A supplier of library equipment wants a self-driving robot that takes returned books from readers on the library floor and carries them to the sorting room. Staff now push trolleys for this all day. The supplier sells the robot with its own return software, and its technicians repair it on site with hand tools.

Readers, standing or seated, hand in books one at a time. The robot speaks to them, listens, shows messages and takes answers by touch. Books handed in must be safe from other readers: only staff with a key may take them out, and the robot must not drive while they can be reached. It shares aisles with the public, so it must see and feel obstacles ahead, and anyone must be able to stop it at once.

| Need | Target or limit |
|---|---|
| Volume | 250 a year |
| Works cost | aim €6,000 each; tooling €80,000 in all |
| Load | 45 kg of books, at least 55 L, formats up to A4 |
| Empty mass | at most 65 kg |
| Security-gate lanes to drive through | 550 mm clear |
| Shelf aisles to turn round in | 900 mm clear |
| Height | at most 1,400 mm |
| Height of handing in | 700 to 950 mm |
| Speed, loaded | 1.2 m/s |
| Stop from full speed, loaded | within 0.4 m |
| Ramps, loaded | 1 in 12 |
| Door sills | 10 mm |
| Running time | 10 h a charge at a mean 60 W |
| Opened for emptying, full | stands without a prop under 200 N pressed down on its foremost edge |
| Sideways push at 1.05 m, before it overturns | a fifth of its weight |
| Surroundings | indoors, carpet and hard floor, 10 to 35 °C, IP20 |

---

**What the lane and the load fix**

A lane of 550 mm, less about 40 a side for steering error, leaves 470 for the robot. I make the body 450 wide and 464 over the bumper. I expect about 55 kg empty, so 100 kg or 981 N loaded. Everything below is sized for that.

**Turning inside a 900 mm aisle**

Two driven wheels, steered by their difference in speed, turn the robot on the spot. The question is where their axle lies. Under the rear, 190 mm behind the middle, the front corner would sweep a radius of √(135² + 345²) + 97 = 468 mm. That is 935 across, too much for the aisle. At mid-length the radius is √(135² + 155²) + 97 = 303 mm, or 605 across. So the axle goes in the middle, with free wheels before and behind it.

Hub motors suit the narrow body: tyre, motor and bearings share 48 mm of width, and the middle stays free for the battery.

**Grip that grows with the books**

Six wheels on a rigid plate would leave some hanging over an uneven floor. Springing the drive wheels alone fails too: springs that press with 384 N for the loaded robot would take 71% of the empty one's 540 N.

Each side therefore gets a rocker, milled from 6061 aluminium. Its pivot lies 79 mm behind the axle, and a swivel castor under its tail touches the floor 131 behind the pivot. Of about 690 N on both rockers, the tyres get (690 × 131 − 9,800) / 210 = 384 N. The 9,800 N mm comes from two opposed springs at each nose, which also hold the body down on its front wheels. A damper stills each arm, and rubber buffers end its travel when the tyre has risen 8 mm or dropped 6.

The front wheels are 100 mm omni wheels. They don't swivel, so their contact stays 200 mm ahead of the axle.

**Motors against ramp, stop and sill**

- Speed: 139 rpm on a 165 mm tyre gives 1.2 m/s.
- Ramp: 81 N of slope and about 20 N of rolling drag need 101 × 0.0825 / 2 = 4.2 N m a wheel, against 5 rated.
- Stop in 0.4 m: 1.8 m/s² is 180 N, or 7.4 N m a wheel against a peak of 12. It asks for a friction of 180 / 384 = 0.47, before weight shifts forward, and leaves nothing for delay. Both have to be worked out before the test.
- Sill of 10 mm: the front wheels need 0.75 × 290 = 218 N of the 291 N at peak, and from rest a friction of at least 218 / 384 = 0.57 under the tyres. The 50 mm rear castors would need 1.33 × 306 = 407 N from rest, which the motors don't have. The robot therefore crosses at 0.3 m/s: its 4.5 J of motion covers the 3 J that lift the castors.

The axle's flat is held by a 12.7 mm clamp with four M6 screws at about 5 kN. The clamp bends at 10,000 × 17 / (30 × 12.7² / 6) = 211 MPa, under the 276 of 6061-T6.

**Emptying 45 kg without tipping over**

A lift-out box would ask staff to lift 45 kg. Behind a door, heaped books would slide out onto the floor as it opens. A pull-out bin brings the books forward under open air.

Its travel is set by balance. Drawn 225 mm out, it leaves the centre of mass an estimated 95 mm behind the front wheels, and the robot tips at 318 N on the drawer's foremost edge. At 250 it would be 82 mm and 253 N, too near 200 for books heaped forward. The full 409 would move 51 kg another 184 mm, and the centre of mass 94 mm, right over those wheels. So 225 it is, on bought ball slides rated for 68 kg a pair. The price is that the rear of the bin stays under the cabin and is emptied by reaching in. Between the bin's front rim and the lock rail 190 mm stay open, so an A4 book has to be tilted to come out.

Drawn out, bin and books put 498 × 375 / 304 = 614 N on the two front slide screws, and 200 N pressed on its foremost edge adds 200 × 645 / 304 = 424 N. The screws are M5, in the 5 mm wall of the posts.

**A drop that closes when the bin opens**

Books enter over a sill 817 mm high, past a flap that falls shut by its own weight. They slide down a 30° chute, steeper than a book's angle of friction, onto a foam mat. The bin holds 352 × 406 × 446 mm, or 64 L.

One key does two jobs. Locked, the cam's blade stands down in the bin's rim. Unlocked, a finger on the same cam stands behind the flap, so nobody posts a book behind the drawn bin. Two switches report "shut" and "locked", and the robot drives only when it reads both.

**A frame that carries, skins that only cover**

The load runs from slides to four extruded posts, an aluminium deck, four columns and a steel bottom plate. Liner and bin are 5052 aluminium sheet. In steel of the same gauge their 2.0 m² would add 16 kg and take the robot to 71, over its limit.

The tooling aim decides the skins. Injection tools for shells half a metre across would use it up. Base shells, sill, top cover and drawer front are vacuum-formed ABS, with 1° of draft and trimmed edges. Side shells and rear panel are flat sheet, bent hot over forms. Only the head's two halves, with their many bosses, and the rubber bumper get closed moulds. Brackets and plates are laser-cut and folded, which needs no moulds, only drilling jigs for some.

**Seeing, feeling and stopping**

A lidar hangs from the deck in a slot between base and cabin. Two depth cameras look outward from a recess below it, and a third looks ahead from the head's chin. A ribbon switch lies in a channel behind the bumper. Two range sensors, one on each side of the battery cover, look to the rear, or the robot would back off from a sill blind. The 10.1 inch touch screen leans back 36° with its middle at 1,161 mm.

The red button on top opens two relays in series, which takes the motors' supply away and leaves the computers running. The driver then brakes through the windings. Battery, computer, driver, sensors and lock, all but its cam, are bought; the power and control boards are made.

**Leads, assembly and service**

One trunk of cables rises through the deck and behind the liner, clear of the books. Leads to the front shell, the left side shell and the top cover have slack, so they are unplugged with the shell held off.

Assembly goes upward: bottom plate with running gear, boards and cradle; the cabin frame, built apart; liner, lock and top plate; then the cabin's shells, head and drawer, and last the base shells and battery. Each side shell is held by four studs in keyholes and one screw. From 10 to 35 °C it grows about 605 × 7·10⁻⁵ × 25 = 1.1 mm against the liner, and the keyholes leave 2. The battery slides out behind a rear cover, and front wheels and castors come off from below.

**Check against the brief**

- Lane: met, 464 mm, 43 free a side. Aisle: met, 605 mm circle. Height: met, 1,243 mm.
- Mass: met by estimate as drawn, 55 kg; to be weighed. The parts still to be added have 10 kg left between them, and their mass has to be worked out.
- Load: met, 64 L, and 51 kg of books and bin on slides rated for 68. An A4 book passes the opening, 328 × 162 mm and 312 wide between the flap's buffers.
- Handing in: met, 817 mm.
- Talking with readers: the robot has the touch screen, six microphones and two loudspeakers. The loudspeakers face the rear, so how well it is heard in front is to be tested.
- Obstacles ahead: lidar and depth cameras see them, and the bumper feels them by its ribbon switch, 54 to 68 mm above the floor; to be tested, with table edges too.
- Repair on site: most units are screwed on and come off with hand tools. Display and ribbon switch are glued, and are changed with their shells.
- Books safe from readers: met at the drawer, missed at the flap. While the drawer is locked the flap swings freely, so an arm can reach past the chute into a well-filled bin, also while the robot drives. A tilting hopper must replace the flap. While open it shuts off the bin and stops the robot by a switch, and the unlocked cam must hold it shut; its room, with an A4 book in it, has to be worked out.
- Speed: met by calculation. Ramp: met by calculation on hard floor; on carpet, where the drag may double and use up the rated torque, to be tested. Stop and sills: to be tested. The loaded robot can't start with both rear castors against a 10 mm sill. The controller then backs it off 100 mm and takes a run: the castors use up 40 in turning round, and at 0.8 m/s² the robot reaches 0.3 m/s in 0.3² / (2 × 0.8) = 0.056 m.
- Running time: met when new, 25.9 V × 25.6 Ah / 60 W = 11 h. A tenth of ageing uses up the margin, so the battery must be a larger one, for which room has to be found.
- Opened and full: balance to be tested, missed at the slides. With the books evenly spread it stands up to 981 × 95 / 293 = 318 N at the drawer's foremost edge, which leaves room for books heaped forward. But 200 N there strains the slides at least like (498 + 200 × 645 / 375) / 9.81 = 86 kg spread evenly, and they are rated for 68. It needs slides whose maker allows this; which ones do, and whether they fit the 13 mm beside the bin, has to be worked out.
- Sideways push: missed. Even about the tyre's outer edge the limit is 203 / 1,050 = 19%; on its suspension I estimate 17% empty and 16% loaded. The lane's width sets this. The tyres must stand at least 7 mm farther out a side, and a lock must hold the rockers while the robot stands. Pushes while it drives, and what the lane can spare, have to be worked out.
- Temperature: the side shells have room; electronics to be tested. IP20: to be tested.
- Cost: not costed, neither the robot nor its tooling. Sheet parts, formed skins and few moulds serve it at 250 a year, but moulds, forms, the posts' extrusion die and bought units must be priced before release.

Other trade-offs: nothing feels to the rear, so the controller holds reversing to 100 mm at a time, at 0.1 m/s. It needs a ribbon switch there. The battery cover hangs down to 60 mm above the floor, and the bumper reaches up to 84, so the room for it has to be worked out. The two range sensors at the rear stand 258 mm apart and point 15° outward, so a leg close behind the middle can escape them. A third must look out there; its room between battery and cover has to be worked out. There is no parking brake, so with the stop pressed the robot creeps down a ramp, and there the need that anyone can stop it is missed. Each drive wheel needs a spring brake of more than 81 × 0.0825 / 2 = 3.3 N m, with a hand release; their room has to be worked out.

The model that follows doesn't yet have the hopper, the stronger slides, the tyres farther out, the lock for the rockers, the rear ribbon switch, the third range sensor at the rear, the larger battery or the spring brakes. All of them must be made before release, and tested, as must the run at sills.

design.py (build123d, millimetres) builds the pieces and their assembly, and ends with product, the parts list, where each made piece names the folder of its shop programs. Its other words: bodies: what moves as one, the first standing still; joins: how the copies of a body hold; joints: a tree, each at 0 in the pose drawn; stops: copies that meet at the end of a range; loops: pins that close a linkage; rolls: how it runs on the floor; springs: their two ends; cables: drawn only; order: each copy with the way it comes from, and how far; show: about six seconds of the product at work; along: threaded on before the wire is fixed; carries: the load of its use; yearly: how many are made in a year; spec: the ratings, loads, sizes and flows of such a product; drives: what moves each axis; tools: tool points with their payload. Part 1 of 4:

FILE: design.py
"""Library book transport robot: a differential-drive base, a cabin with a book drop and a pull-out bin, and a fixed head. Its front is -y."""

import functools
import math

from build123d import *


SIDES = (1, -1)  # the robot's left (+x), then its right
CORNERS = [(sx, sy) for sy in (-1, 1) for sx in SIDES]
UP, DOWN, AHEAD, BACK, LEFT, RIGHT = (0, 0, 1), (0, 0, -1), (0, -1, 0), (0, 1, 0), (1, 0, 0), (-1, 0, 0)
ON_BASE, HANGING = (Align.CENTER, Align.CENTER, Align.MIN), (Align.CENTER, Align.CENTER, Align.MAX)
PITCH = {3: 0.5, 4: 0.7, 5: 0.8, 6: 1}  # ISO metric coarse
CLEAR = {3: 3.4, 4: 4.5, 5: 5.5, 6: 6.6}  # ISO 273, medium
CLINCH_HOLE = {3: 4.2, 4: 5.4}  # for self-clinching nuts
PILOT = {2.9: 2.3, 4.2: 3.4}  # for thread-forming screws in ABS
GAUGE_16, GAUGE_14, GAUGE_13, GAUGE_11 = 1.52, 1.9, 2.28, 3.04


def sin(degrees):
    return math.sin(math.radians(degrees))


def cos(degrees):
    return math.cos(math.radians(degrees))


def tan(degrees):
    return math.tan(math.radians(degrees))


def grid(x, y, centre=(0, 0)):
    """Four places, x and y to each side of a centre."""
    return [(centre[0] + sx * x, centre[1] + sy * y) for sx, sy in CORNERS]


def meets(along, across, offset, near=0):
    """The angle at which a face that runs offset from its pivot swings onto a fixed point."""
    reach, bearing = math.acos(offset / math.hypot(along, across)), math.atan2(along, across)
    return min(((math.degrees(s * reach - bearing) + 180) % 360 - 180 for s in SIDES), key=lambda a: abs(a - near))


# Plan, shared by base and cabin
HALF_W, HALF_D, BOW_R, CORNER_R = 225, 268, 500, 90
DRAFT = 1  # on formed and moulded walls
PANEL_T, SEAM = 3, 1.5
BOW_Y, CORNER_X = BOW_R - HALF_D, HALF_W - CORNER_R  # the front bow's centre lies at +BOW_Y
BOW_ANGLE = math.degrees(math.asin(CORNER_X / (BOW_R - CORNER_R)))
CORNER_Y = (BOW_R - CORNER_R) * cos(BOW_ANGLE) - BOW_Y
OPENING_X = 191
OPENING_ANGLE = math.degrees(math.acos((OPENING_X - CORNER_X) / CORNER_R))

# Base shells and bumper
BASE_Z, SHELF_Z, BASE_TOP, BASE_EDGE_R, BASE_WALL = 36, 180, 236, 11, 3
RAMP_FROM, RAMP_TO, RAMP_R = -60, 25, 80
SPLIT_Y = 60
SCOOP_Z, SCOOP_APEX, SCOOP_X, SCOOP_VEE, SCOOP_LEAN, SCOOP_FLANK = 132, -244, 112, 18, 6, 35
DEPTH_Z, DEPTH_ALONG, DEPTH_WINDOW, RANGE_D, RANGE_L = 155, 56, (70, 14), 10, 11
DEPTH_APEX = SCOOP_APEX + (DEPTH_Z - SCOOP_Z) * tan(SCOOP_LEAN) / cos(SCOOP_VEE)
THROAT_X, THROAT_Y, THROAT_R = 107, -155, 26  # the front shell's opening round the slot wall
WELL_X, WELL_Y = 160, 205  # the rear shell's opening under the cabin
HATCH_W, HATCH_Z, HATCH_H, HATCH_R, HATCH_LAP = 172, 139, 114, 8, 22
HATCH_SCREWS = [HATCH_Z + s * (HATCH_H / 2 + 13) for s in SIDES]
SWITCH_Z, SWITCH_ANGLE, REAR_RANGE_Z = 170, 15, 125  # key switch and charging jack, on the rear bow, with a range sensor under each
BUMPER_Z, BUMPER_H, BUMPER_T, BUMPER_END, BUMPER_END_R = 38, 46, 7, -130, 14
RIBBON_H, RIBBON_T, RIBBON_X, CHANNEL_H, CHANNEL_X, RIBBON_PASS = 14, 4, 218, 26, 222, 10  # the ribbon switch in a channel behind the bumper
RIBBON_Z = BUMPER_Z + BUMPER_H / 2
BLOCK_W, BLOCK_L, BLOCK_T, BLOCK_Y, BLOCK_ANGLE, INSERT_D = 30, 24, 12, 118, 5, 5
LAND, LAND_H = 2.9, 18
SIDE_INSET, BOW_INSET = (LAND + BLOCK_L / 2 + gap for gap in (0.1, 0.3))

# Chassis
PLATE_Z, PLATE_T, PLATE_INSET = 36, 4.76, 4
PLATE_TOP = PLATE_Z + PLATE_T
CASTOR_H, CASTOR_D, CASTOR_TRAIL, CASTOR_PITCH = 75, 50, 20, 46
CASTOR_Y, CASTOR_NOTCH, NOTCH_TURN = 190, 108, 24  # the notches are turned out toward the corners
OMNI_D, OMNI_W, OMNI_X, OMNI_Y, OMNI_AXLE, SLEEVE_L = 100, 42, 85, -200, 8, 44  # omni wheels don't swivel, so large ones stand right behind the bumper
OMNI_Z, OMNIS = OMNI_D / 2, [(s * OMNI_X, OMNI_Y) for s in SIDES]
BRACKET_FOOT, BRACKET_L, BRACKET_Z, BRACKET_TOP, BRACKET_HOLES = 26, 60, PLATE_Z - GAUGE_11, 62, [(17, s * 20) for s in SIDES]
OMNI_NOTCH, AXLE_BAY = (58, 112), (86, 20)  # a wheel drops out below with its brackets and axle
COLUMN, COLUMN_L, COLUMN_SCREW, COLUMN_THREAD, COLUMN_EYE_Z = 25.4, 202, 6.5, 16, 190
FRONT_COLUMN, REAR_COLUMN = (85, -115), (98, 120)
COLUMNS = [(s * x, y) for x, y in (FRONT_COLUMN, REAR_COLUMN) for s in SIDES]
COLUMN_SCREWS = [(x + s * COLUMN_SCREW, y + s * COLUMN_SCREW) for x, y in COLUMNS for s in SIDES]
SLOT_WALL_Y, SLOT_WALL_END, SLOT_WALL_Z, SLOT_WALL_H, SLOT_WALL_R = -148, 20, 172, 66, 20
CHAIN_AT, CHAIN_TAG, CHAIN_TRAIL, BEAD_D, BEAD_PITCH = (0, 170), 12, 18, 3.2, 4.25

# Drive wheels and suspension. Each arm is a rocker that shares its load between a drive wheel and a rear castor
WHEEL_D, WHEEL_W, WHEEL_X, AXLE_D, AXLE_FLAT = 165, 48, 189, 16, 7
AXLE_Z = WHEEL_D / 2
ARM_L, ARM_X, ARM_T, ARM_TOP, ARM_UNDER, BOSS_UNDER, NOSE_L = 79, 135, 30, 20, -6.5, -17, 168  # the pivot lies ARM_L behind the axle
SHOE, SHOE_T, SHOE_SCREWS, SHOE_THREAD = 64, 6.35, [(0, s * 20) for s in SIDES], 12
SHOE_AT, END_UNDER = CASTOR_Y - ARM_L, CASTOR_H + SHOE_T - AXLE_Z
TAIL_L = SHOE_AT + SHOE / 2
CASTORS = [(s * ARM_X, CASTOR_Y) for s in SIDES]
AXLE_PLAY, CLAMP_L, CLAMP_T, CLAMP_SCREWS, CLAMP_THREAD = 0.05, 48, 12.7, grid(17, 8), 16
PIN_D, PIN_PLAY, PIN_HEAD_D, PIN_HEAD_T, CLIP_D, CLIP_T, PIN_END = 12, 0.04, 18, 3, 9, 1.1, 3  # groove for a DIN 6799 clip of 9
BUSH_D, BUSH_PRESS, BUSH_L, BUSH_FLANGE, END_PLAY, LEAD_IN = 14, 0.04, 12, 1, 0.2, 0.5  # an ISO 3547 wrapped bush in an H7 bore
FORK_W, FORK_L, FORK_FLOOR, FORK_SCREWS, FORK_DOWELS, DOWEL_D, DOWEL_PRESS = 50, 34, 18, grid(10.5, 10), [(0, 10), (0, -10)], 4, 0.03
DIAMOND_D, DIAMOND_L, DIAMOND_LAND, DIAMOND_FLANK, DIAMOND_SHANK = 3.96, 4, 1, 30, 8  # a fork's rear pin is a round dowel and places it; the front one is a diamond pin and only aims it
FORK_GAP, FORK_H = ARM_T + 2 * BUSH_FLANGE + END_PLAY, AXLE_Z - PLATE_TOP
BUFFER_D, BUFFER_H, BUFFERS = 20, 30, (-125, 40)  # along the arm, from its pivot
DROOP = meets(BUFFERS[0] - BUFFER_D / 2, PLATE_TOP + BUFFER_H - AXLE_Z, END_UNDER)
BUMP = meets(BUFFERS[1] + BUFFER_D / 2, PLATE_TOP + BUFFER_H - AXLE_Z, ARM_UNDER)
SINK_D = 13.5  # for ISO 10642 M6

# Two opposed springs hold each arm's nose. The lower one presses harder, which keeps the body on its front wheels; a damper on the tail stills it
# The springs are soft and the damper goes in easily, so the tyre follows the floor into a dip and keeps its grip
SPRING_AT, SPRING_D, SPRING_WIRE, SPRING_COILS, SPRING_FREE = -151, 25, 2, 7, 75  # along the arm, from its pivot; 1.9 N/mm
CUP_D, CUP_FLOORS, STEM_PASS, STEM_L, STEM_STUD = 26, (1.5, 18), 19, 120, 8
SEAT_D, SEAT_T, SEAT_BORE, SPIGOT_D, SPIGOT_L = 27, 3, 12, 19.5, 8
STEMS = [(s * ARM_X, ARM_L + SPRING_AT) for s in SIDES]
SPRING_ENDS = {"Lower spring": (PLATE_TOP + SEAT_T, AXLE_Z + CUP_FLOORS[0]), "Upper spring": (AXLE_Z + CUP_FLOORS[1], PLATE_TOP + STEM_L - SEAT_T)}
DAMPER_D, DAMPER_BODY, DAMPER_ROD, DAMPER_IN, EYE_D, EYE_W, EYE_UP = 19, (22, 75), 6, 12, 16, 8, 11
SHOULDER_D, SHOULDER_L, SHOULDER_THREAD = 8, 10, 11  # ISO 7379, with M6
DAMPER_X = (REAR_COLUMN[0] + COLUMN / 2 + ARM_X - ARM_T / 2) / 2
DAMPER_FOOT, DAMPER_HEAD = (CASTOR_Y, AXLE_Z + EYE_UP), (REAR_COLUMN[1], COLUMN_EYE_Z)
DAMPER_WAY = Vector(0, *DAMPER_HEAD) - Vector(0, *DAMPER_FOOT)

# Battery and the base's electronics
BATTERY, BATTERY_Y, LATCH_DROP, SOCKET_UP = (160, 200, 90), 147, 12, 24
TALL_SPACER, SHORT_SPACER, BOARD_T = 60, 8, 1.6
CRADLE_Z, CRADLE_LIP = PLATE_TOP + TALL_SPACER, 42
CRADLE_FRONT, CRADLE_REAR = BATTERY_Y - BATTERY[1] / 2 - 4, BATTERY_Y + BATTERY[1] / 2
CRADLE_SCREWS = [(s * x, y) for x, y in ((62, 58), (22, 205)) for s in SIDES]
DRIVER, DRIVER_AT, DRIVER_SCREWS = (150, 97, 31), (0, -8), grid(70, 30)
POWER_BOARD, POWER_AT, POWER_SCREWS = (130, 116), (0, 125), grid(60, 53) + [(0, 6)]
CONTROL_BOARD, CONTROL_AT, CONTROL_SCREWS = (100, 60), (0, -102), grid(45, 25)
BOARD_Z = PLATE_TOP + SHORT_SPACER
POWER_PLUGS = {"battery": (-50, -42), "driver": (50, -42), "charger": (-59, -23), "key": (-54, -7), "control": (-59, 33), "button": (-44, 52), "stop": (26, 52), "amplifier": (44, 51), "trunk": (58, 34), "rear left": (59, -7), "rear right": (-54, 9)}
CONTROL_PLUGS = {"power": (-23, 23), "trunk": (0, 23), "driver": (13, 23), "drawer": (27, 23), "range": (0, -23), "bumper": (28, -24), "lock": (42, -6)}
MAST_X, MAST_FOOT, MAST_SCREWS, DEPTH_CAMERA, DEPTH_GAP, DEPTH_SCREW = 12, (60, 30), [(18, 20), (-18, 20)], (72, 14, 11), 5, 28
MAST_NOTCH = (8, 17)
WING_APEX = DEPTH_APEX + (DEPTH_GAP + DEPTH_CAMERA[2]) / cos(SCOOP_VEE)
MAST_Y = WING_APEX + MAST_X * tan(SCOOP_VEE)

# Cabin frame and liner
DECK_Z, DECK_T, DECK_INSET = PLATE_TOP + COLUMN_L, 6.35, 12
DECK_TOP = DECK_Z + DECK_T
POST_W, POST_D, POST_L, POST_PORT, POST_VOID, POST_THREAD, POST_X, POST_Y = 20, 40, 753, 13, (13, 15, 1.5), 16, 202, 152
POSTS = grid(POST_X, POST_Y)
POST_SCREWS = [(x, y + s * POST_PORT) for x, y in POSTS for s in SIDES]
ROOF_Z, ROOF_INSET = DECK_TOP + POST_L, 8
ROOF_TOP = ROOF_Z + GAUGE_11
LINER_X = POST_X - POST_W / 2 - GAUGE_16
LINER_FRONT, LINER_REAR, LINER_Z, LINER_TOP, FLOOR_Z = -220, 216, 300, 1001, 310
FLOOR_SCREW_Z, RAIL_SCREWS, CHEEK_SCREWS, BACK_SCREW_Y, BACK_SCREWS = 324, (750, 772), (805, 950), 198, (350, 650, 950)
DECK_PASS, ROOF_PASS, PASS_D, SADDLES = (0, 0), (0, 236), 32, (360, 650, 950)
SILL_SCREWS = [(s * x, y) for x, y in ((130, -205), (190, 0), (130, 205)) for s in SIDES]
BOSS_D, SIDE_BOSSES = 20, [(s * 90, z) for z in (400, 900) for s in SIDES]
KEYHOLE_D, KEYHOLE_W, KEYHOLE_DROP, LUG_Y = 16, 8.5, 14, -75  # four studs hold each side shell to the liner; its lug rests on the top plate and is screwed down
STUD_HEAD, STUD_NECK, STUD_EDGE = (14, 2.5), (8, 1.9), 0.8  # diameters and lengths
LUGS = [(s * (HALF_W - PANEL_T - BLOCK_L / 2), LUG_Y) for s in SIDES]
RIB_X, RIB_T, RIB_SCREW_X, RIB_ARCH, FRONT_RIBS, REAR_RIBS = 150, 12, 100, 70, (380, 660), (420, 880)
RIB_SEAT, RIB_NOTCH, DRIVER_PASS = 248, 20, 10  # the rear panel's screws are sunk in its ribs, and go in from outside

# Cabin shells
SILL_WALL, SILL_SEAM, SILL_TOP, SILL_EDGE_R = 3, 290, 314, 10
TOP_RIM, TOP_Z, TOP_EDGE_R, TOP_WALL = 1002, 1100, 16, 3
RISE_FROM, RISE_TO, RISE_Z = -150, -50, 1055  # the top cover's rim steps up along the sides
LIGHT_FROM, LIGHT_H = -98, 12
SADDLE_Z, SADDLE_X, SADDLE_Y, SADDLE_FLANK = 1044, 120, -150, 35
LOWER_CAMERA_Z, LOWER_WINDOW_D, UPPER_CAMERA_Z, UPPER_WINDOW, WINDOW_PLAY = 278, 32, 1022, (36, 16), 0.4
CAMERA_Y, CAMERA_SCREW, CAMERA_FOOT = -238, 14, [(9, 18), (-9, 18)]
BUTTON_Y, BUTTON_Z = -62, 320
BUTTON_L = 12  # behind the panel's face
LIDAR_Y, LIDAR_W, LIDAR_H, LIDAR_SCREWS = -195, 60, 55, grid(23, 23)
STOP_Y, SKY_Y, SKY_WINDOW_D, MIC_R, MIC_D = 100, 195, 44, 33, 2
TOP_BOSSES = grid(150, 80, (0, 70)) + [(s * 42, STOP_Y) for s in SIDES]  # the last two take a blow on the stop button
REAR_BOSSES, SADDLE_BOSSES = ([(s * x, y) for s in SIDES] for x, y in ((33, 238), (80, -228)))  # the cover is screwed down by these, behind the liner and before the flap
VENT, VENT_Z, VENT_PITCH, VENTS = (4, 30), 1027, 1.2, 25  # the pitch in degrees of the rear bow

# Drawer, lock and flap
FRONT_X, FRONT_Z, FRONT_TOP, FRONT_RIM, FRONT_WALL = 187.5, 317, 782, -208, 3
SLOPE_Y, SLOPE = -214, 37
BIN_FRONT, BIN_REAR, BIN_Z, BIN_TOP, BIN_LAP, BIN_RIM = -202, 207, 322, 782, 22, 32
BIN_Y, BIN_HALF = (BIN_FRONT + BIN_REAR) / 2, (BIN_REAR - BIN_FRONT) / 2
MAT, MAT_T, MAT_R = (330, 340), 10, 10
SLIDE_L, SLIDE_H, SLIDE_Z, SLIDE_SCREWS = 350, 45, 560, [BIN_Y + k * 120 for k in (-1, 0, 1)]
SLIDE_T = 13.1  # the middle of the side space, 12.7 to 13.5, that half-inch ball slides take up
TRAVEL, PUSH = 225, 4
BIN_X = LINER_X - SLIDE_T
RAIL_Y, RAIL_Z, RAIL_TOP, RAIL_T = -205, 785, 817, GAUGE_13
CHUTE_L, CHUTE_SLOPE = 60, 30
KNEE = (RAIL_Y + RAIL_T / 2, RAIL_TOP - 2 * RAIL_T + 1.5 * RAIL_T / tan(45 - CHUTE_SLOPE / 2))  # where the middles of rail and chute meet
CHEEK_SPACER, CHEEK_REAR, CHEEK_TOP, CHEEK_GAP = 25, 205, 975, 1
CHEEK_X = LINER_X - CHEEK_SPACER - GAUGE_16
LOCK_Z, LOCK_D, LOCK_FLATS, LOCK_L, LOCK_SQUARE, CAM_L, CAM_W, CAM_T, CAM_SLOT = 797, 19, 16, 20, 8, 38, 18, GAUGE_11, 5.5
CAM_WINDOW, CAM_WAY, DRIVER_SLOT = (-15, 42), (16, 31), (14, 54)  # in the chute: across it and down its slope; width and end
MAGNET_D, MAGNET_T, MAGNET_R, LOCK_SWITCH, LOCK_PASS, LOCK_PASS_D = 10, 3, 29, (24, 14, 8), (-197, LOCK_Z), 12
FLAP_Y, FLAP_Z, FLAP_X, FLAP_BOTTOM, FLAP_T, FLAP_SCREWS = -197, 986, 160, 817.5, 4, (-140, 0, 140)
BAR, BAR_L, JOURNAL_D, JOURNAL_PLAY, JOURNAL_COLLAR, JOURNAL_FLANGE, JOURNAL_CHAMFER = 12.7, 376, 8, 0.25, 14, 2, 0.3
JOURNAL_L = LINER_X + GAUGE_16 + 0.3 - BAR_L / 2
STOP_D, STOP_H, OPEN_STOP_Y = 10, 8, -50
SHUT_STOP = (FLAP_Y + BAR / 2 - STOP_D / 2, 835)
FLAP_OPEN = meets(FLAP_Z - ROOF_Z + STOP_H, OPEN_STOP_Y - 4.2 - FLAP_Y, BAR / 2 + FLAP_T, near=90)
DRAWER_SWITCH_X, DRAWER_SWITCH_Z, MAGNET_OFFSET = 40, 700, 8  # the magnet faces one blade of the reed

# Under the top cover
COMPUTER, COMPUTER_AT, COMPUTER_SCREWS, FAN_SCREWS = (146, 102), (0, -5), grid(69, 47), [(16, 16), (-16, -16)]
AMPLIFIER, AMPLIFIER_AT, RADIO, RADIO_AT = (60, 44, 18), (95, 95), (50, 30, 12), (-95, 95)
SPEAKER, SPEAKERS, EAR, EAR_T = (70, 30, 36), [(s * 85, 218) for s in SIDES], 5, 2
SKY_SCREWS = [(s * 24, SKY_Y) for s in SIDES]
FILL, FILL_AT, FILL_EYE = (24, 20, 10), (0, -85), 10
COUPLER, COUPLER_AT, COUPLER_PORT = (36, 22, 12), (0, -182), 8
STRIP, STRIP_Y, CARRIER_X, CARRIER_FOOT, CARRIER_HOLES = (10, 190, 2), 55, 214, (150, 22), [(s * 55, 14) for s in SIDES]  # the strips shine outward, into the light guides
LEAD_SOCKET, STOP_SOCKET, BUTTON_SOCKET = (10, 24, 10), (-180, 105), (20, 430)  # on the top plate, and (y, z) outside the left liner

# Head. Its own axes: x across, y up the face, z out of the face. Rows: depth behind the face, half width, bottom, top
HEAD_AT, HEAD_LEAN, HEAD_FULL, HEAD_WALL = (0, -212, 1161), 36, 2.9, 2.5
FACE_ROWS = [(0, 143, -100, 100), (3, 148, -109, 103.5), (8, 152.5, -116.5, 106.5), (16, 155, -122, 108)]
FACE_ROOM = [(4.5, 146, -107, 101.5), (8, 149.5, -112.5, 103.5), (12, 151.5, -116.5, 105), (16, 152.5, -119, 105.5)]
SKULL_ROWS = [(16, 155, -122, 108), (32, 153, -120.5, 106), (51, 145, -115, 99), (70, 127, -103, 84), (84, 101, -85, 65), (92, 66, -60, 40)]
SKULL_ROOM = [(16, 152.5, -119.5, 105.5), (31.5, 150.5, -118, 103.5), (50, 143, -112.5, 97), (68, 125.5, -101.5, 82.5), (82, 99.5, -83.5, 63.5), (89.5, 65.5, -59.5, 39.5)]
PARTING = FACE_ROWS[-1][0]
LENS, LENS_T, CHIN_SLOT, CHIN_V = (272, 188), 1.5, (80, 10), -110
DISPLAY, DISPLAY_WINDOW, DISPLAY_SCREWS = (229, 149, 7.5), (219, 138), grid(121, 25)  # 10.1 inch panel
TOUCH_GLASS = (218, 137)  # stands in the window, bonded to the lens
HEAD_SCREWS = grid(126, 52, (0, -4))
NECK_L, NECK_X, NECK_Y, NECK_PASS = 45, 30, -223, 24
NECK_HOLE, NECK_HOLE_Y = (90, 78), -208  # opens over the necks and the coupler
NECK_SCREWS = grid(NECK_X, POST_PORT, (0, NECK_Y))
CHIN_PLATE, CHIN_FOOT, CHIN_T = (140, 66), (120, 56), GAUGE_13
CHIN_Z = ROOF_TOP + NECK_L + CHIN_T
CHIN_CAMERA_Y, CHIN_CAMERA_Z = -255, 1069
FACE = Plane(HEAD_AT, x_dir=(1, 0, 0), z_dir=(0, -cos(HEAD_LEAN), sin(HEAD_LEAN)))


# ---------------------------------------------------------------- Shared features


def at(point, z=UP, x=None):
    """A place whose z axis points along z."""
    return Plane(point, x_dir=x or ((1, 0, 0) if abs(Vector(z).normalized().X) < 0.9 else BACK), z_dir=z).location


def on_bow(end, angle, z, inset=0, lean=0):
    """A place on the front (end -1) or rear (end 1) bow, its z axis out of the wall and its y axis up."""
    out = Vector(sin(angle), end * cos(angle), 0)
    return at(Vector(0, -end * BOW_Y, z) + out * (BOW_R - inset), out * cos(lean) + Vector(0, 0, sin(lean)), Vector(UP).cross(out))


def on_base(angle, z):
    """A place on the base's rear wall."""
    return on_bow(1, angle, z, (z - BASE_Z) * tan(DRAFT), DRAFT)


def on_vee(side, behind=0, lean=0):
    """The middle of a depth camera's window in the scoop, or a place behind it."""
    along, out = Vector(side * cos(SCOOP_VEE), sin(SCOOP_VEE), 0), Vector(side * sin(SCOOP_VEE), -cos(SCOOP_VEE), 0)
    return at(Vector(0, DEPTH_APEX, DEPTH_Z) + along * DEPTH_ALONG - out * behind, out * cos(lean) + Vector(0, 0, sin(lean)), along * side)


def plan(inset=0):
    """The robot's outline from above: straight sides, bowed ends, round corners."""
    with BuildSketch(mode=Mode.PRIVATE) as outline:
        Rectangle(2 * (HALF_W - inset), 2 * BOW_R)
        for end in SIDES:
            with Locations((0, end * BOW_Y)):
                Circle(BOW_R - inset, mode=Mode.INTERSECT)
        fillet(outline.vertices(), CORNER_R - inset)
    return outline.sketch


def drafted(z_true, z_wide, z_narrow, inset):
    """The plan as a prism with draft, true to size at z_true."""
    wide = Plane.XY.offset(z_wide) * plan(inset - abs(z_true - z_wide) * tan(DRAFT))
    with BuildPart(mode=Mode.PRIVATE) as prism:
        extrude(wide if z_narrow > z_wide else -wide.face(), amount=abs(z_narrow - z_wide), taper=DRAFT)
    return prism.part


def across(points, reach=300):
    """A side view (y, z), drawn right through the robot."""
    with BuildPart(mode=Mode.PRIVATE) as prism:
        with BuildSketch(Plane.YZ.offset(-reach)):
            Polygon(*points, align=None)
        extrude(amount=2 * reach, dir=(1, 0, 0))
    return prism.part


def upright(points, z0, z1):
    """A view from above (x, y), drawn from z0 to z1."""
    with BuildPart(mode=Mode.PRIVATE) as prism:
        with BuildSketch(Plane.XY.offset(z0)):
            Polygon(*points, align=None)
        extrude(amount=z1 - z0, dir=UP)
    return prism.part


def corner_ray(side, end, angle):
    """The centre of a corner of the plan, and a point far out from it, angle round from the side."""
    return [(side * (CORNER_X + r * cos(angle)), end * (CORNER_Y + r * sin(angle))) for r in (0, 2 * CORNER_R)]


def rim_of(part, above):
    """The edges where the outer wall meets the top."""
    outer = [f for f in part.faces() if abs(f.normal_at().Z) < 2 * sin(DRAFT) and f.bounding_box().min.Z < above]
    return [e for f in outer for e in f.edges() if e.bounding_box().min.Z > above]


def strip(points, t, radius=None):
    """The section of bent sheet whose middle runs through points; the inside radius is one thickness unless given."""
    line = [Vector(*p) for p in points]
    lefts = [Vector(-(b - a).Y, (b - a).X).normalized() for a, b in zip(line, line[1:])]
    mitres = [(m + n) * (t / 2 / (1 + m.dot(n))) for m, n in zip([lefts[0], *lefts], [*lefts, lefts[-1]])]
    with BuildSketch(mode=Mode.PRIVATE) as section:
        Polygon(*[p - m for p, m in zip(line, mitres)], *[p + m for p, m in zip(line, mitres)][::-1], align=None)
        for p, m, before, after in zip(line[1:], mitres[1:], lefts, lefts[1:]):
            inner = m if before.cross(after).Z > 0 else -m
            fillet(section.vertices().sort_by_distance(p + inner)[0], radius or t)
            fillet(section.vertices().sort_by_distance(p - inner)[0], (radius or t) + t)
    return section.sketch


def flange(corner, out, up, width, leg, t):
    """A flange at right angles, with its bend. corner: the middle of the sharp outer edge that it would have."""
    section = Plane(corner, x_dir=out, z_dir=Vector(out).cross(Vector(up))).offset(-width / 2) * strip([(-3 * t, t / 2), (-t / 2, t / 2), (-t / 2, leg)], t)
    return Solid.extrude(section.face(), Vector(out).cross(Vector(up)).normalized() * width)


def turned(profile):
    """A round body from its half section (radius, z)."""
    with BuildPart(mode=Mode.PRIVATE) as body:
        with BuildSketch(Plane.XZ):
            Polygon(*profile, align=None)
        revolve(axis=Axis.Z)
    return body.part


def drilled(d, depth):
    """A blind hole down from z = 0, with the drill's point."""
    return turned([(0, 0), (0, -depth - 0.3 * d), (d / 2, -depth), (d / 2, 0)])


def tapped(m, depth):
    """A blind tapped hole down from z = 0, drilled three pitches deeper."""
    core, floor = (m - PITCH[m]) / 2, -depth - 3 * PITCH[m]
    return turned([(0, 0), (0, floor - 0.6 * core), (core, floor), (core, -depth), (m / 2, -depth), (m / 2, 0)])


def holes(places, d):
    """Round holes, to be subtracted in a sketch."""
    return [Pos(x, y) * Face(Wire.make_circle(d / 2)) for x, y in places]


def opening(width, length, r, y):
    """A rounded opening on the robot's middle line."""
    with BuildSketch(mode=Mode.PRIVATE) as outline:
        with Locations((0, y)):
            RectangleRounded(width, length, r)
    return outline.sketch


def moved(places, by):
    return [(x + by[0], y + by[1]) for x, y in places]


def ears(size, centre=(0, 0)):
    """The two screws of a cased module."""
    return [(centre[0] + s * (size[0] / 2 + EAR), centre[1]) for s in SIDES]


# ---------------------------------------------------------------- Outer forms. With an inset they give the room inside the wall


@functools.cache
def base_form(inset=0):
    shelf, top, step = SHELF_Z - inset, BASE_TOP - inset, inset * (math.hypot(RAMP_TO - RAMP_FROM, BASE_TOP - SHELF_Z) - RAMP_TO + RAMP_FROM) / (BASE_TOP - SHELF_Z)
    with BuildPart(mode=Mode.PRIVATE) as slab:
        add(across([(-300, 0), (300, 0), (300, top), (RAMP_TO + step, top), (RAMP_FROM + step, shelf), (-300, shelf)]))
        for y, z, r in ((RAMP_FROM, shelf, RAMP_R + inset), (RAMP_TO, top, RAMP_R - inset)):
            fillet(slab.edges().filter_by(Axis.X).sort_by_distance((0, y, z))[0], r)
        # The scoop that the depth cameras look out of: a V in plan, with sloping flanks
        for z in (SCOOP_Z - inset, SHELF_Z + 10):
            x = SCOOP_X + (z - SCOOP_Z) / tan(SCOOP_FLANK) + inset / sin(SCOOP_FLANK)
            apex = SCOOP_APEX + ((z - SCOOP_Z) * tan(SCOOP_LEAN) + inset / cos(SCOOP_LEAN)) / cos(SCOOP_VEE)
            with BuildSketch(Plane.XY.offset(z)):
                Polygon((-x, -320), (x, -320), (x, apex + x * tan(SCOOP_VEE)), (0, apex), (-x, apex + x * tan(SCOOP_VEE)), align=None)
        loft(ruled=True, mode=Mode.SUBTRACT)
        scoop = lambda: [e for e in slab.edges() if abs(e.center().X) < 250 and -295 < e.center().Y < -150]
        steep = lambda: [e for e in scoop() if e.bounding_box().size.Z > 20]
        fillet([e for e in steep() if abs(e.center().X) > 1], 20 + inset)
        fillet([e for e in steep() if abs(e.center().X) < 1], 50 - inset)
        fillet([e for e in scoop() if e.bounding_box().max.Z < SCOOP_Z + 0.1], 6 + inset)
        fillet([e for e in scoop() if e.bounding_box().min.Z > shelf - 0.1], 13 - inset)
    with BuildPart(mode=Mode.PRIVATE) as form:
        add(drafted(BASE_Z, BASE_Z - 5, BASE_TOP + 5, inset))
        add(slab.part, mode=Mode.INTERSECT)
        fillet(rim_of(form.part, BASE_Z), BASE_EDGE_R - inset)
    return form.part


@functools.cache
def sill_form(inset=0):
    with BuildPart(mode=Mode.PRIVATE) as form:
        add(drafted(SILL_SEAM, SILL_TOP + 5, DECK_Z - SILL_WALL + inset, inset))
        fillet(form.faces().sort_by(Axis.Z)[0].edges(), SILL_EDGE_R - inset)
    return form.part


@functools.cache
def top_form(inset=0):
    with BuildPart(mode=Mode.PRIVATE) as slab:
        with Locations((0, 0, TOP_Z - inset)):
            Box(800, 1200, 150, align=HANGING)
        # The saddle that the head sits in
        grow = inset * tan(SADDLE_FLANK / 2)
        with BuildSketch(Plane.XY.offset(SADDLE_Z - inset)):
            with Locations((0, SADDLE_Y - 150)):
                RectangleRounded(2 * (SADDLE_X + grow), 300 + 2 * grow, 50 + grow)
        extrude(amount=TOP_Z - SADDLE_Z + 5, taper=SADDLE_FLANK - 90, mode=Mode.SUBTRACT)
        fillet(slab.faces().filter_by(Plane.XY).sort_by(Axis.Z)[1].edges(), 50 + inset)
        fillet(slab.faces().sort_by(Axis.Z)[-1].inner_wires()[0].edges(), 30 - inset)
    with BuildPart(mode=Mode.PRIVATE) as form:
        add(drafted(TOP_RIM, TOP_RIM - 5, TOP_Z + 5, inset))
        add(slab.part, mode=Mode.INTERSECT)
        fillet(rim_of(form.part, TOP_RIM), TOP_EDGE_R - inset)
    return form.part


@functools.cache
def front_form(inset=0):
    with BuildPart(mode=Mode.PRIVATE) as slab:
        extrude(plan(inset), amount=TOP_RIM)
        back = inset / cos(SLOPE)
        add(across([(SLOPE_Y + back + (z - FRONT_TOP) * tan(SLOPE), z) for z in (FRONT_TOP - 120, FRONT_TOP + 30)] + [(-320, FRONT_TOP + 30)]), mode=Mode.SUBTRACT)
        with Locations((0, -HALF_D, 0)):
            Box(2 * OPENING_X + 10, 160, FRONT_TOP + 20, align=ON_BASE, mode=Mode.INTERSECT)
        slope = slab.faces().filter_by(lambda f: 0.3 < f.normal_at().Z < 0.9)[0]
        fillet([e for e in slope.edges() if e.geom_type != GeomType.LINE], 20 - inset)
    with BuildPart(mode=Mode.PRIVATE) as form:
        with BuildSketch(Plane.XZ.offset(-FRONT_RIM - 5)):
            with Locations((0, (FRONT_Z + FRONT_TOP) / 2)):
                RectangleRounded(2 * (FRONT_X - inset), FRONT_TOP - FRONT_Z - 2 * inset, 8 - inset)
        extrude(amount=80, taper=DRAFT)
        add(slab.part, mode=Mode.INTERSECT)
        sides = form.faces().filter_by(lambda f: abs(f.normal_at().Y) < 0.1)
        fillet([e for f in sides for e in f.edges() if e.bounding_box().max.Y < FRONT_RIM], 5 - inset)
    return form.part


def pebble(half_w, bottom, top):
    """A section of the head: between an ellipse and a rectangle."""
    full = lambda v: math.copysign(abs(round(v, 9)) ** (2 / HEAD_FULL), v)
    turns = [90 * quarter + a for quarter in (-1, 0, 1, 2) for a in (0, 7, 24, 45, 66, 83)]
    points = [Vector(half_w * full(cos(a)), (top + bottom) / 2 + (top - bottom) / 2 * full(sin(a))) for a in turns]
    return Face(Wire([Edge.make_spline(points, periodic=True, parameters=list(range(len(points) + 1)))]))


def lofted(rows):
    return Solid.make_loft([(Pos(0, 0, -depth) * pebble(*size)).outer_wire() for depth, *size in rows])


def in_head(place):
    """A place in the robot, seen from the head's own axes."""
    return FACE.location.inverse() * place


# ---------------------------------------------------------------- Chassis

CROWN_SCREWS = grid(CASTOR_PITCH / 2, CASTOR_PITCH / 2)
BRACKETS = [at((x + s * SLEEVE_L / 2, y, BRACKET_Z), UP, (s, 0, 0)) for x, y in OMNIS for s in SIDES]
BRACKET_SCREWS = [tuple((bracket * Pos(*p)).position)[:2] for bracket in BRACKETS for p in BRACKET_HOLES]
FORKS = [(s * ARM_X, ARM_L) for s in SIDES]
BUFFER_PLACES = [(s * ARM_X, ARM_L + along) for s in SIDES for along in BUFFERS]
BLOCKS = {end: [at((s * (HALF_W - SIDE_INSET), end * BLOCK_Y, PLATE_TOP), UP, (0, -s, 0)) for s in SIDES] + [on_bow(end, s * BLOCK_ANGLE, PLATE_TOP, BOW_INSET) * Rot(-90, 0, 0) for s in SIDES] for end in SIDES}
SKIRT_SCREWS = [(p.position.X, p.position.Y) for end in (-1, 1) for p in BLOCKS[end]]
PLATE_TAPS = {
    6: STEMS,
    5: BRACKET_SCREWS,
    4: [*BUFFER_PLACES, *moved(DRIVER_SCREWS, DRIVER_AT), *CRADLE_SCREWS, *moved(MAST_SCREWS, (0, MAST_Y)), CHAIN_AT],
    3: [*moved(POWER_SCREWS, POWER_AT), *moved(CONTROL_SCREWS, CONTROL_AT)],
}
PLATE_DOWELS = [p for fork in FORKS for p in moved(FORK_DOWELS, fork)]


def make_bottom_plate():
    with BuildPart() as plate:
        with BuildSketch() as outline:
            add(plan(PLATE_INSET))
            with Locations(*[(s * (WHEEL_X + 20), 0) for s in SIDES]):
                RectangleRounded(WHEEL_W + 52, WHEEL_D + 3, 10, mode=Mode.SUBTRACT)
            with Locations(*[(s * (ARM_X + 10), 0) for s in SIDES]):
                RectangleRounded(ARM_T + 28, CLAMP_L + 12, 6, mode=Mode.SUBTRACT)
            fillet([v for v in outline.vertices() if abs(v.X) > HALF_W - PLATE_INSET - 1 and abs(v.Y) < WHEEL_D / 2 + 5 or abs(abs(v.Y) - CLAMP_L / 2 - 6) < 0.1 and abs(v.X) > ARM_X + 20], 4)
            for x, y in CASTORS:
                with Locations(Pos(x, y) * Rot(0, 0, 90 - math.copysign(NOTCH_TURN, x)) * Pos(CORNER_R / 2, 0)):
                    SlotCenterToCenter(CORNER_R, CASTOR_NOTCH, mode=Mode.SUBTRACT)
                fillet(outline.vertices(Select.LAST).sort_by_distance((x, y))[-2:], 4)
            with Locations(*OMNIS):
                Rectangle(*AXLE_BAY, mode=Mode.SUBTRACT)
                with Locations((0, OMNI_NOTCH[1] / 2)):
                    Rectangle(OMNI_NOTCH[0], 2 * OMNI_NOTCH[1], align=(Align.CENTER, Align.MAX), mode=Mode.SUBTRACT)
            fillet([v for v in outline.vertices() if v.Y < 0 and round(2 * abs(abs(v.X) - OMNI_X), 1) in (OMNI_NOTCH[0], AXLE_BAY[0])], 4)
            add(holes(COLUMN_SCREWS + [p for fork in FORKS for p in moved(FORK_SCREWS, fork)], CLEAR[6]), mode=Mode.SUBTRACT)
            add(holes(SKIRT_SCREWS, 5.2) + holes(PLATE_DOWELS, DOWEL_D), mode=Mode.SUBTRACT)
            add([hole for m, places in PLATE_TAPS.items() for hole in holes(places, m)], mode=Mode.SUBTRACT)
        extrude(amount=PLATE_T)
    return plate.part


def make_wheel_bracket():
    """One to each side of a front wheel. Its foot bears on the underside of the bottom plate."""
    t = GAUGE_11
    with BuildPart() as bracket:
        extrude(Plane.XZ * strip([(BRACKET_FOOT, t / 2), (t / 2, t / 2), (t / 2, BRACKET_TOP - BRACKET_Z)], t), amount=BRACKET_L / 2, both=True)
        fillet(bracket.edges().filter_by(Axis.Z).group_by(Axis.X)[-1] + bracket.edges().filter_by(Axis.X).group_by(Axis.Z)[-1], 6)
        with Locations(*BRACKET_HOLES):
            Hole(CLEAR[5] / 2)
        with Locations(at((0, 0, OMNI_Z - BRACKET_Z), (1, 0, 0))):
            Hole(OMNI_AXLE / 2 + 0.1)
    return bracket.part


COLUMN_TAPS = [at((s * COLUMN_SCREW, s * COLUMN_SCREW, z), out) for z, out in ((0, DOWN), (COLUMN_L, UP)) for s in SIDES]


def make_column():
    with BuildPart() as column:
        Box(COLUMN, COLUMN, COLUMN_L, align=ON_BASE)
        add([place * tapped(6, COLUMN_THREAD) for place in COLUMN_TAPS], mode=Mode.SUBTRACT)
        with Locations(at((0, 0, COLUMN_EYE_Z - PLATE_TOP), (1, 0, 0))):
            Hole(3)  # M6, for the slot wall or a damper
    return column.part


def make_slot_wall():
    x, y = FRONT_COLUMN[0] + COLUMN / 2 + PANEL_T / 2, SLOT_WALL_Y - PANEL_T / 2
    with BuildPart() as wall:
        extrude(strip([(-x, SLOT_WALL_END), (-x, y), (x, y), (x, SLOT_WALL_END)], PANEL_T, SLOT_WALL_R), amount=SLOT_WALL_H, dir=UP)
        with Locations(at((0, FRONT_COLUMN[1], COLUMN_EYE_Z - SLOT_WALL_Z), (1, 0, 0))):
            Hole(CLEAR[6] / 2)
    return wall.part


CRADLE_X = BATTERY[0] / 2 + 0.6 + GAUGE_14
SOCKET, SOCKET_T, SOCKET_SCREWS, POLES = (26, 14), 2.5, [(s * 21, 0) for s in SIDES], [(s * 3.6, 0) for s in SIDES]  # plus, then minus


def make_battery_cradle():
    t, length, middle = GAUGE_14, CRADLE_REAR - CRADLE_FRONT - 4 * GAUGE_14, (CRADLE_FRONT + CRADLE_REAR) / 2
    with BuildPart() as cradle:
        with BuildSketch():
            with Locations((0, middle)):
                Rectangle(2 * CRADLE_X - 4 * t, length)
            add(holes(CRADLE_SCREWS, CLEAR[4]), mode=Mode.SUBTRACT)
            add(opening(POWER_BOARD[0] + 4, POWER_BOARD[1] + 2, 6, POWER_AT[1] + 1), mode=Mode.SUBTRACT)  # the way to fuses and plugs, with the battery out
        extrude(amount=t)
        add([flange((s * CRADLE_X, middle, 0), (s, 0, 0), UP, length - 10, CRADLE_LIP, t) for s in SIDES])
        add(flange((0, CRADLE_FRONT, 0), AHEAD, UP, 120, CRADLE_LIP, t))
        add(flange((0, CRADLE_REAR, t), BACK, DOWN, 40, 22, t))
        with BuildSketch(at((0, CRADLE_FRONT, SOCKET_UP), AHEAD)):
            RectangleRounded(SOCKET[0] + 1, SOCKET[1] + 1, 2)
            add(holes(SOCKET_SCREWS, CLINCH_HOLE[3]))
        extrude(amount=-t, mode=Mode.SUBTRACT)
        with Locations(at((0, CRADLE_REAR, t - LATCH_DROP), BACK)):
            Hole(CLINCH_HOLE[4] / 2, 2 * t)
    return cradle.part


def make_camera_mast():
    """Holds the base's two depth cameras on wings that are bent back."""
    t, wing_z, wing_l = GAUGE_14, DEPTH_Z - PLATE_TOP, 80
    root = MAST_X - t / 2 * tan(SCOOP_VEE / 2)
    half = [(root, t / 2), (root + wing_l * cos(SCOOP_VEE), t / 2 + wing_l * sin(SCOOP_VEE))]
    with BuildPart() as mast:
        with BuildSketch(Plane.XZ):
            Polygon((-MAST_FOOT[0] / 2, 2 * t), (MAST_FOOT[0] / 2, 2 * t), (MAST_FOOT[0] / 2, 20), (MAST_X - 3, wing_z - 16), (MAST_X - 3, wing_z), (3 - MAST_X, wing_z), (3 - MAST_X, wing_z - 16), (-MAST_FOOT[0] / 2, 20), align=None)
        extrude(amount=t, dir=BACK)
        add(flange((0, 0, 0), DOWN, BACK, MAST_FOOT[0], MAST_FOOT[1], t))
        extrude(Plane.XY.offset(wing_z) * strip([(-x, y) for x, y in half[::-1]] + half, t), amount=12, both=True)
        with Locations(*MAST_SCREWS):
            Hole(CLEAR[4] / 2, 2 * t)
        with BuildSketch(at((0, 0, wing_z + 12), AHEAD)):
            SlotOverall(2 * MAST_NOTCH[1], MAST_NOTCH[0], rotation=90)  # the range sensor's lead is laid in from above
        extrude(amount=-t, mode=Mode.SUBTRACT)
        with Locations(*[Pos(0, -MAST_Y, -PLATE_TOP) * on_vee(s, DEPTH_GAP + DEPTH_CAMERA[2]) * Pos(k * DEPTH_SCREW, 0) for s in SIDES for k in SIDES]):
            Hole(CLEAR[3] / 2, 2 * t)
    return mast.part


# ---------------------------------------------------------------- Suspension


def bore(d, length):
    """A through bore, centred on z = 0, with a lead-in at each mouth."""
    r, z = d / 2, length / 2
    return turned([(0, -z), (r + LEAD_IN, -z), (r, LEAD_IN - z), (r, z - LEAD_IN), (r + LEAD_IN, z), (0, z)])


def make_collar_bush(collar, journal, bore_d, edge):
    """Collar and journal, each (diameter, length), meet at z = 0."""
    with BuildPart() as bush:
        Cylinder(collar[0] / 2, collar[1], align=HANGING)
        Cylinder(journal[0] / 2, journal[1], align=ON_BASE)
        chamfer(bush.faces().sort_by(Axis.Z)[-1].edges() + bush.faces().sort_by(Axis.Z)[0].edges(), edge)
        Hole(bore_d / 2)
    return bush.part


def axle_slot():
    with BuildSketch(mode=Mode.PRIVATE) as slot:
        with Locations((-ARM_L, -10)):
            SlotCenterToCenter(20, AXLE_D + AXLE_PLAY, rotation=90)
    return slot.sketch


def arm_outline():
    """The swing arm from the side: x toward the rear from its pivot, y up."""
    with BuildSketch(mode=Mode.PRIVATE) as side:
        seat = -ARM_L - CLAMP_L / 2 - 2
        under = [(-NOSE_L, END_UNDER), (seat - 8, END_UNDER), (seat, ARM_UNDER), (-30, ARM_UNDER), (-10, BOSS_UNDER), (10, BOSS_UNDER), (26, ARM_UNDER), (58, ARM_UNDER), (68, END_UNDER), (TAIL_L, END_UNDER)]
        Polygon(*under, (TAIL_L, ARM_TOP), (-NOSE_L, ARM_TOP), align=None)
        fillet([v for v in side.vertices() if 1 - NOSE_L < v.X < TAIL_L - 1], 10)
        fillet([v for v in side.vertices() if v.X < 1 - NOSE_L or v.X > TAIL_L - 1], 2)
        add(axle_slot(), mode=Mode.SUBTRACT)
    return side.sketch


def make_swing_arm():
    with BuildPart() as arm:
        extrude(arm_outline(), amount=ARM_T / 2, both=True)
        add(bore(BUSH_D, ARM_T), mode=Mode.SUBTRACT)
        add([at((x - ARM_L, ARM_UNDER, z), AHEAD) * tapped(6, CLAMP_THREAD) for x, z in CLAMP_SCREWS], mode=Mode.SUBTRACT)
        add([at((SHOE_AT + x, END_UNDER, z), AHEAD) * tapped(6, SHOE_THREAD) for z, x in SHOE_SCREWS], mode=Mode.SUBTRACT)
        with Locations((SHOE_AT, EYE_UP)):
            Hole(3)  # M6, for the damper on either hand
        with Locations(*[at((SPRING_AT, floor, 0), out) for floor, out in zip(CUP_FLOORS, (AHEAD, BACK))]):
            Cylinder(CUP_D / 2, ARM_TOP, align=ON_BASE, mode=Mode.SUBTRACT)
        with Locations(at((SPRING_AT, 0, 0), BACK)):
            Hole(STEM_PASS / 2)
    return arm.part


def make_spring(name):
    foot, head = SPRING_ENDS[name]
    return make_ring(SPRING_D - 2 * SPRING_WIRE, SPRING_D, 0, head - foot)


def make_lower_spring():
    return make_spring("Lower spring")


def make_upper_spring():
    return make_spring("Upper spring")


def make_spring_seat():
    """Centres a spring on the stem."""
    return make_collar_bush((SEAT_D, SEAT_T), (SPIGOT_D, SPIGOT_L), SEAT_BORE, LEAD_IN)


def make_castor_shoe():
    """Lies under the arm's tail, and takes a rear castor's plate."""
    with BuildPart() as shoe:
        with BuildSketch():
            RectangleRounded(SHOE, SHOE, 6)
            add(holes(CROWN_SCREWS, 6), mode=Mode.SUBTRACT)  # M6
        extrude(amount=SHOE_T)
        with Locations(*[at((x, y, 0), DOWN) for x, y in SHOE_SCREWS]):
            CounterSinkHole(CLEAR[6] / 2, SINK_D / 2, counter_sink_angle=90)
    return shoe.part


def make_axle_clamp():
    """Bears on the axle's flat, which stands proud of the arm, and so carries the motor's torque."""
    with BuildPart() as clamp:
        with BuildSketch():
            RectangleRounded(CLAMP_L, ARM_T, 4)
            add(holes(CLAMP_SCREWS, CLEAR[6]), mode=Mode.SUBTRACT)
        extrude(amount=CLAMP_T)
    return clamp.part


def fork_outline():
    """The pivot fork from the side, about its pivot."""
    with BuildSketch(mode=Mode.PRIVATE) as side:
        Circle(FORK_L / 2)
        Rectangle(FORK_L, FORK_H, align=(Align.CENTER, Align.MAX))
    return side.sketch

def make_pivot_fork():
    with BuildPart() as fork:
        extrude(Plane.YZ * fork_outline(), amount=FORK_W / 2, both=True)
        with Locations((0, 0, FORK_FLOOR - FORK_H)):
            Box(FORK_GAP, 2 * FORK_L, 2 * FORK_H, align=ON_BASE, mode=Mode.SUBTRACT)
        add(Rot(0, 90, 0) * bore(PIN_D, FORK_W), mode=Mode.SUBTRACT)
        with Locations(*[(x, y, -FORK_H) for x, y in FORK_SCREWS]):
            Hole(3, FORK_FLOOR)  # M6
        with Locations(*[(x, y, -FORK_H) for x, y in FORK_DOWELS]):
            Hole((DOWEL_D - DOWEL_PRESS) / 2, FORK_FLOOR)
    return fork.part


def make_diamond_pin():
    """Its shank is pressed into the fork with the head's two lands toward the sides, so the head has room toward the dowel and away from it."""
    r, shank = DIAMOND_D / 2, DOWEL_D / 2
    waist = DIAMOND_LAND / 2 + math.sqrt(r**2 - (DIAMOND_LAND / 2) ** 2) * tan(DIAMOND_FLANK)
    with BuildPart() as pin:
        Cylinder(r, DIAMOND_L, align=HANGING)
        chamfer(pin.faces().sort_by(Axis.Z)[0].edges(), LEAD_IN)
        with BuildSketch():
            Polygon((waist / tan(DIAMOND_FLANK), 0), (0, waist), (-waist / tan(DIAMOND_FLANK), 0), (0, -waist), align=None)
        extrude(amount=-DIAMOND_L, mode=Mode.INTERSECT)
        Cylinder(shank, DIAMOND_SHANK, align=ON_BASE)
        chamfer(pin.faces().sort_by(Axis.Z)[-1].edges(), LEAD_IN)
    return pin.part


PIN_GROOVE = FORK_W + END_PLAY
PIN_L = PIN_GROOVE + CLIP_T + 0.05 + PIN_END


def make_pivot_pin():
    r = (PIN_D - PIN_PLAY) / 2
    with BuildPart() as pin:
        Cylinder(PIN_HEAD_D / 2, PIN_HEAD_T, align=HANGING)
        Cylinder(r, PIN_L, align=ON_BASE)
        chamfer(pin.faces().sort_by(Axis.Z)[-1].edges() + pin.faces().sort_by(Axis.Z)[0].edges(), LEAD_IN)
        with BuildSketch(Plane.XY.offset(PIN_GROOVE)):
            Circle(PIN_D)
            Circle(CLIP_D / 2, mode=Mode.SUBTRACT)
        extrude(amount=CLIP_T + 0.05, mode=Mode.SUBTRACT)
    return pin.part


# ---------------------------------------------------------------- Base shells


def throat():
    return opening(2 * THROAT_X, 2 * HALF_D, THROAT_R, THROAT_Y + HALF_D)


def make_front_shell():
    with BuildPart() as shell:
        add(base_form())
        add(base_form(BASE_WALL), mode=Mode.SUBTRACT)
        split(bisect_by=Plane.XY.offset(BASE_Z))
        extrude(plan(LAND), amount=BASE_Z + LAND_H, mode=Mode.SUBTRACT)
        split(bisect_by=Plane.XZ.offset(-SPLIT_Y))
        extrude(Plane.XY.offset(SHELF_Z - 10) * throat(), amount=100, mode=Mode.SUBTRACT)
        with BuildSketch(*[on_vee(s, lean=SCOOP_LEAN) for s in SIDES]):
            SlotOverall(*DEPTH_WINDOW)
        extrude(amount=5, both=True, mode=Mode.SUBTRACT)
        for place, d in FRONT_HOLES:
            with Locations(place):
                Hole(d / 2, 6)
    return shell.part


RANGE_PLACE = at((0, DEPTH_APEX + 50 * (1 / cos(SCOOP_VEE) - 1), DEPTH_Z), (0, -cos(SCOOP_LEAN), sin(SCOOP_LEAN)))
RIBBON_LEAD = on_bow(-1, 0, RIBBON_Z, (RIBBON_Z - BASE_Z) * tan(DRAFT), DRAFT)
FRONT_HOLES = [(RANGE_PLACE, RANGE_D + WINDOW_PLAY), (RIBBON_LEAD, RIBBON_PASS)]  # the second passes the ribbon switch's plug
JACK_PLACE, KEY_PLACE = [on_base(s * SWITCH_ANGLE, SWITCH_Z) for s in SIDES]
REAR_RANGES = [on_base(s * SWITCH_ANGLE, REAR_RANGE_Z) for s in SIDES]
HATCH_PLACE = at((0, HALF_D, HATCH_Z), BACK)
REAR_HOLES = [(KEY_PLACE, 19.5), (JACK_PLACE, 16.5), *[(on_base(0, z), CLEAR[4]) for z in HATCH_SCREWS], *[(place, RANGE_D + WINDOW_PLAY) for place in REAR_RANGES]]  # for a 19 mm key switch and a GX16 socket


def make_rear_shell():
    with BuildPart() as shell:
        add(base_form())
        add(base_form(BASE_WALL), mode=Mode.SUBTRACT)
        split(bisect_by=Plane.XY.offset(BASE_Z))
        extrude(plan(LAND), amount=BASE_Z + LAND_H, mode=Mode.SUBTRACT)
        split(bisect_by=Plane.XZ.offset(-SPLIT_Y - SEAM), keep=Keep.BOTTOM)
        with BuildSketch(Plane.XY.offset(BASE_TOP)):
            RectangleRounded(2 * WELL_X, 2 * WELL_Y, THROAT_R)
        extrude(amount=-6, mode=Mode.SUBTRACT)
        with BuildSketch(HATCH_PLACE):
            RectangleRounded(HATCH_W, HATCH_H, HATCH_R)
        extrude(amount=-20, mode=Mode.SUBTRACT)
        for place, d in REAR_HOLES:
            with Locations(place):
                Hole(d / 2, 6)
    return shell.part


def bowed(radius, half_angle, height):
    """A panel bent to an inside radius, its middle on the origin and its outside toward +z."""
    with BuildPart(mode=Mode.PRIVATE) as panel:
        with BuildSketch():
            with Locations((radius + PANEL_T / 2, 0)):
                Rectangle(PANEL_T, height)
        revolve(axis=Axis.Y, revolution_arc=2 * half_angle)
    return Pos(0, 0, -radius) * Rot(0, -90 - half_angle, 0) * panel.part


COVER_R, COVER_HALF = BOW_R - (HATCH_Z - BASE_Z) * tan(DRAFT), 11


def make_battery_cover():
    with BuildPart() as cover:
        add(bowed(COVER_R, COVER_HALF, HATCH_H + 2 * HATCH_LAP))
        fillet([e for e in cover.edges() if abs(e.length - PANEL_T) < 0.01], HATCH_R)
        with Locations(*[(0, z - HATCH_Z) for z in HATCH_SCREWS]):
            Hole(CLEAR[4] / 2)
    return cover.part


def make_shell_block():
    """Glued inside a base shell; takes a heat-set insert."""
    with BuildPart() as block:
        Box(BLOCK_W, BLOCK_L, BLOCK_T, align=ON_BASE)
        Hole(INSERT_D / 2)
    return block.part


def behind_bumper(reach, height):
    """The base's front wall, thickened by the ribbon switch over a band that reaches so far to each side."""
    with BuildPart(mode=Mode.PRIVATE) as band:
        add(drafted(BASE_Z, RIBBON_Z - height / 2, RIBBON_Z + height / 2, -RIBBON_T))
        with Locations((0, -HALF_D, RIBBON_Z)):
            Box(2 * reach, HALF_D, BUMPER_H, mode=Mode.INTERSECT)
    return band.part


def make_bumper():
    """A channel that is glued on by its edges; its back bridges the ribbon switch."""
    with BuildPart() as bumper:
        extrude(Plane.XY.offset(BUMPER_Z) * plan(-BUMPER_T), amount=BUMPER_H)
        fillet(bumper.edges().filter_by(Plane.XY), BUMPER_T + 2)
        with BuildSketch(Plane.YZ):
            with Locations((BUMPER_END - 100, BUMPER_Z + BUMPER_H / 2)):
                RectangleRounded(200, BUMPER_H - 1, BUMPER_END_R)
        extrude(amount=HALF_D, both=True, mode=Mode.INTERSECT)
        add(drafted(BASE_Z, BASE_Z - 5, SCOOP_Z, 0), mode=Mode.SUBTRACT)
        add(behind_bumper(CHANNEL_X, CHANNEL_H), mode=Mode.SUBTRACT)
    return bumper.part


def make_window(width, height):
    with BuildPart() as window:
        with BuildSketch():
            if width == height:
                Circle((width - WINDOW_PLAY) / 2)
            else:
                SlotOverall(width - WINDOW_PLAY, height - WINDOW_PLAY)
        extrude(amount=-PANEL_T)
    return window.part


def make_depth_window():
    return make_window(*DEPTH_WINDOW)


def make_lower_window():
    return make_window(LOWER_WINDOW_D, LOWER_WINDOW_D)


def make_upper_window():
    return make_window(*UPPER_WINDOW)


def make_sky_window():
    return make_window(SKY_WINDOW_D, SKY_WINDOW_D)


# ---------------------------------------------------------------- Cabin frame

CAMERA_SCREWS = moved(CAMERA_FOOT, (0, CAMERA_Y))
LIDAR_PLUG = (0, LIDAR_Y + 14)
DECK_TAPS = {4: SILL_SCREWS, 3: CAMERA_SCREWS}
MODULE_SCREWS = [*ears(AMPLIFIER, AMPLIFIER_AT), *ears(RADIO, RADIO_AT), *ears(FILL, FILL_AT), *ears(COUPLER, COUPLER_AT), *[p for place in SPEAKERS for p in ears(SPEAKER, place)]]
CARRIERS = [at((s * CARRIER_X, STRIP_Y, ROOF_TOP), UP, (0, s, 0)) for s in SIDES]
CARRIER_SCREWS = [tuple((carrier * Pos(*p)).position)[:2] for carrier in CARRIERS for p in CARRIER_HOLES]
ROOF_TAPS = [*CAMERA_SCREWS, *moved(COMPUTER_SCREWS, COMPUTER_AT), *MODULE_SCREWS, *SKY_SCREWS, *CARRIER_SCREWS]  # M3
REAR_SCREWS = [(s * RIB_SCREW_X, z + RIB_T / 2) for z in REAR_RIBS for s in SIDES]


def make_deck():
    with BuildPart() as deck:
        with BuildSketch():
            add(plan(DECK_INSET))
            add(holes(COLUMN_SCREWS, CLEAR[6]) + holes([DECK_PASS], PASS_D + 12) + holes([LIDAR_PLUG], 16), mode=Mode.SUBTRACT)
            add(holes(moved(LIDAR_SCREWS, (0, LIDAR_Y)), CLEAR[3]), mode=Mode.SUBTRACT)
            add([hole for m, places in DECK_TAPS.items() for hole in holes(places, m)], mode=Mode.SUBTRACT)
        extrude(amount=DECK_T)
        with Locations(*[at((x, y, 0), DOWN) for x, y in POST_SCREWS]):
            CounterSinkHole(CLEAR[6] / 2, SINK_D / 2, counter_sink_angle=90)
    return deck.part


def post_section():
    """The extrusion: two screw ports and a void, whose wall toward -x is thick enough to tap."""
    with BuildSketch(mode=Mode.PRIVATE) as section:
        RectangleRounded(POST_W, POST_D, 2)
        with Locations((POST_VOID[2], 0)):
            RectangleRounded(*POST_VOID[:2], 2, mode=Mode.SUBTRACT)
        with GridLocations(0, 2 * POST_PORT, 1, 2):
            Circle((6 - PITCH[6]) / 2, mode=Mode.SUBTRACT)
    return section.sketch


POST_TAPS = [(4, FLOOR_SCREW_Z), (5, SLIDE_Z), *[(4, z) for z in RAIL_SCREWS + CHEEK_SCREWS]]


def port_mouths(length):
    return [at((0, s * POST_PORT, z), out) for z, out in ((0, DOWN), (length, UP)) for s in SIDES]


def make_profile(length, taps=()):
    with BuildPart() as post:
        extrude(post_section(), amount=length)
        with Locations(*port_mouths(length)):
            Hole(3, POST_THREAD)  # M6
        for m, z in taps:
            with Locations(at((-POST_W / 2, 0, z - DECK_TOP), (-1, 0, 0))):
                Hole(m / 2, POST_W / 2)
    return post.part


def make_post():
    return make_profile(POST_L, POST_TAPS)
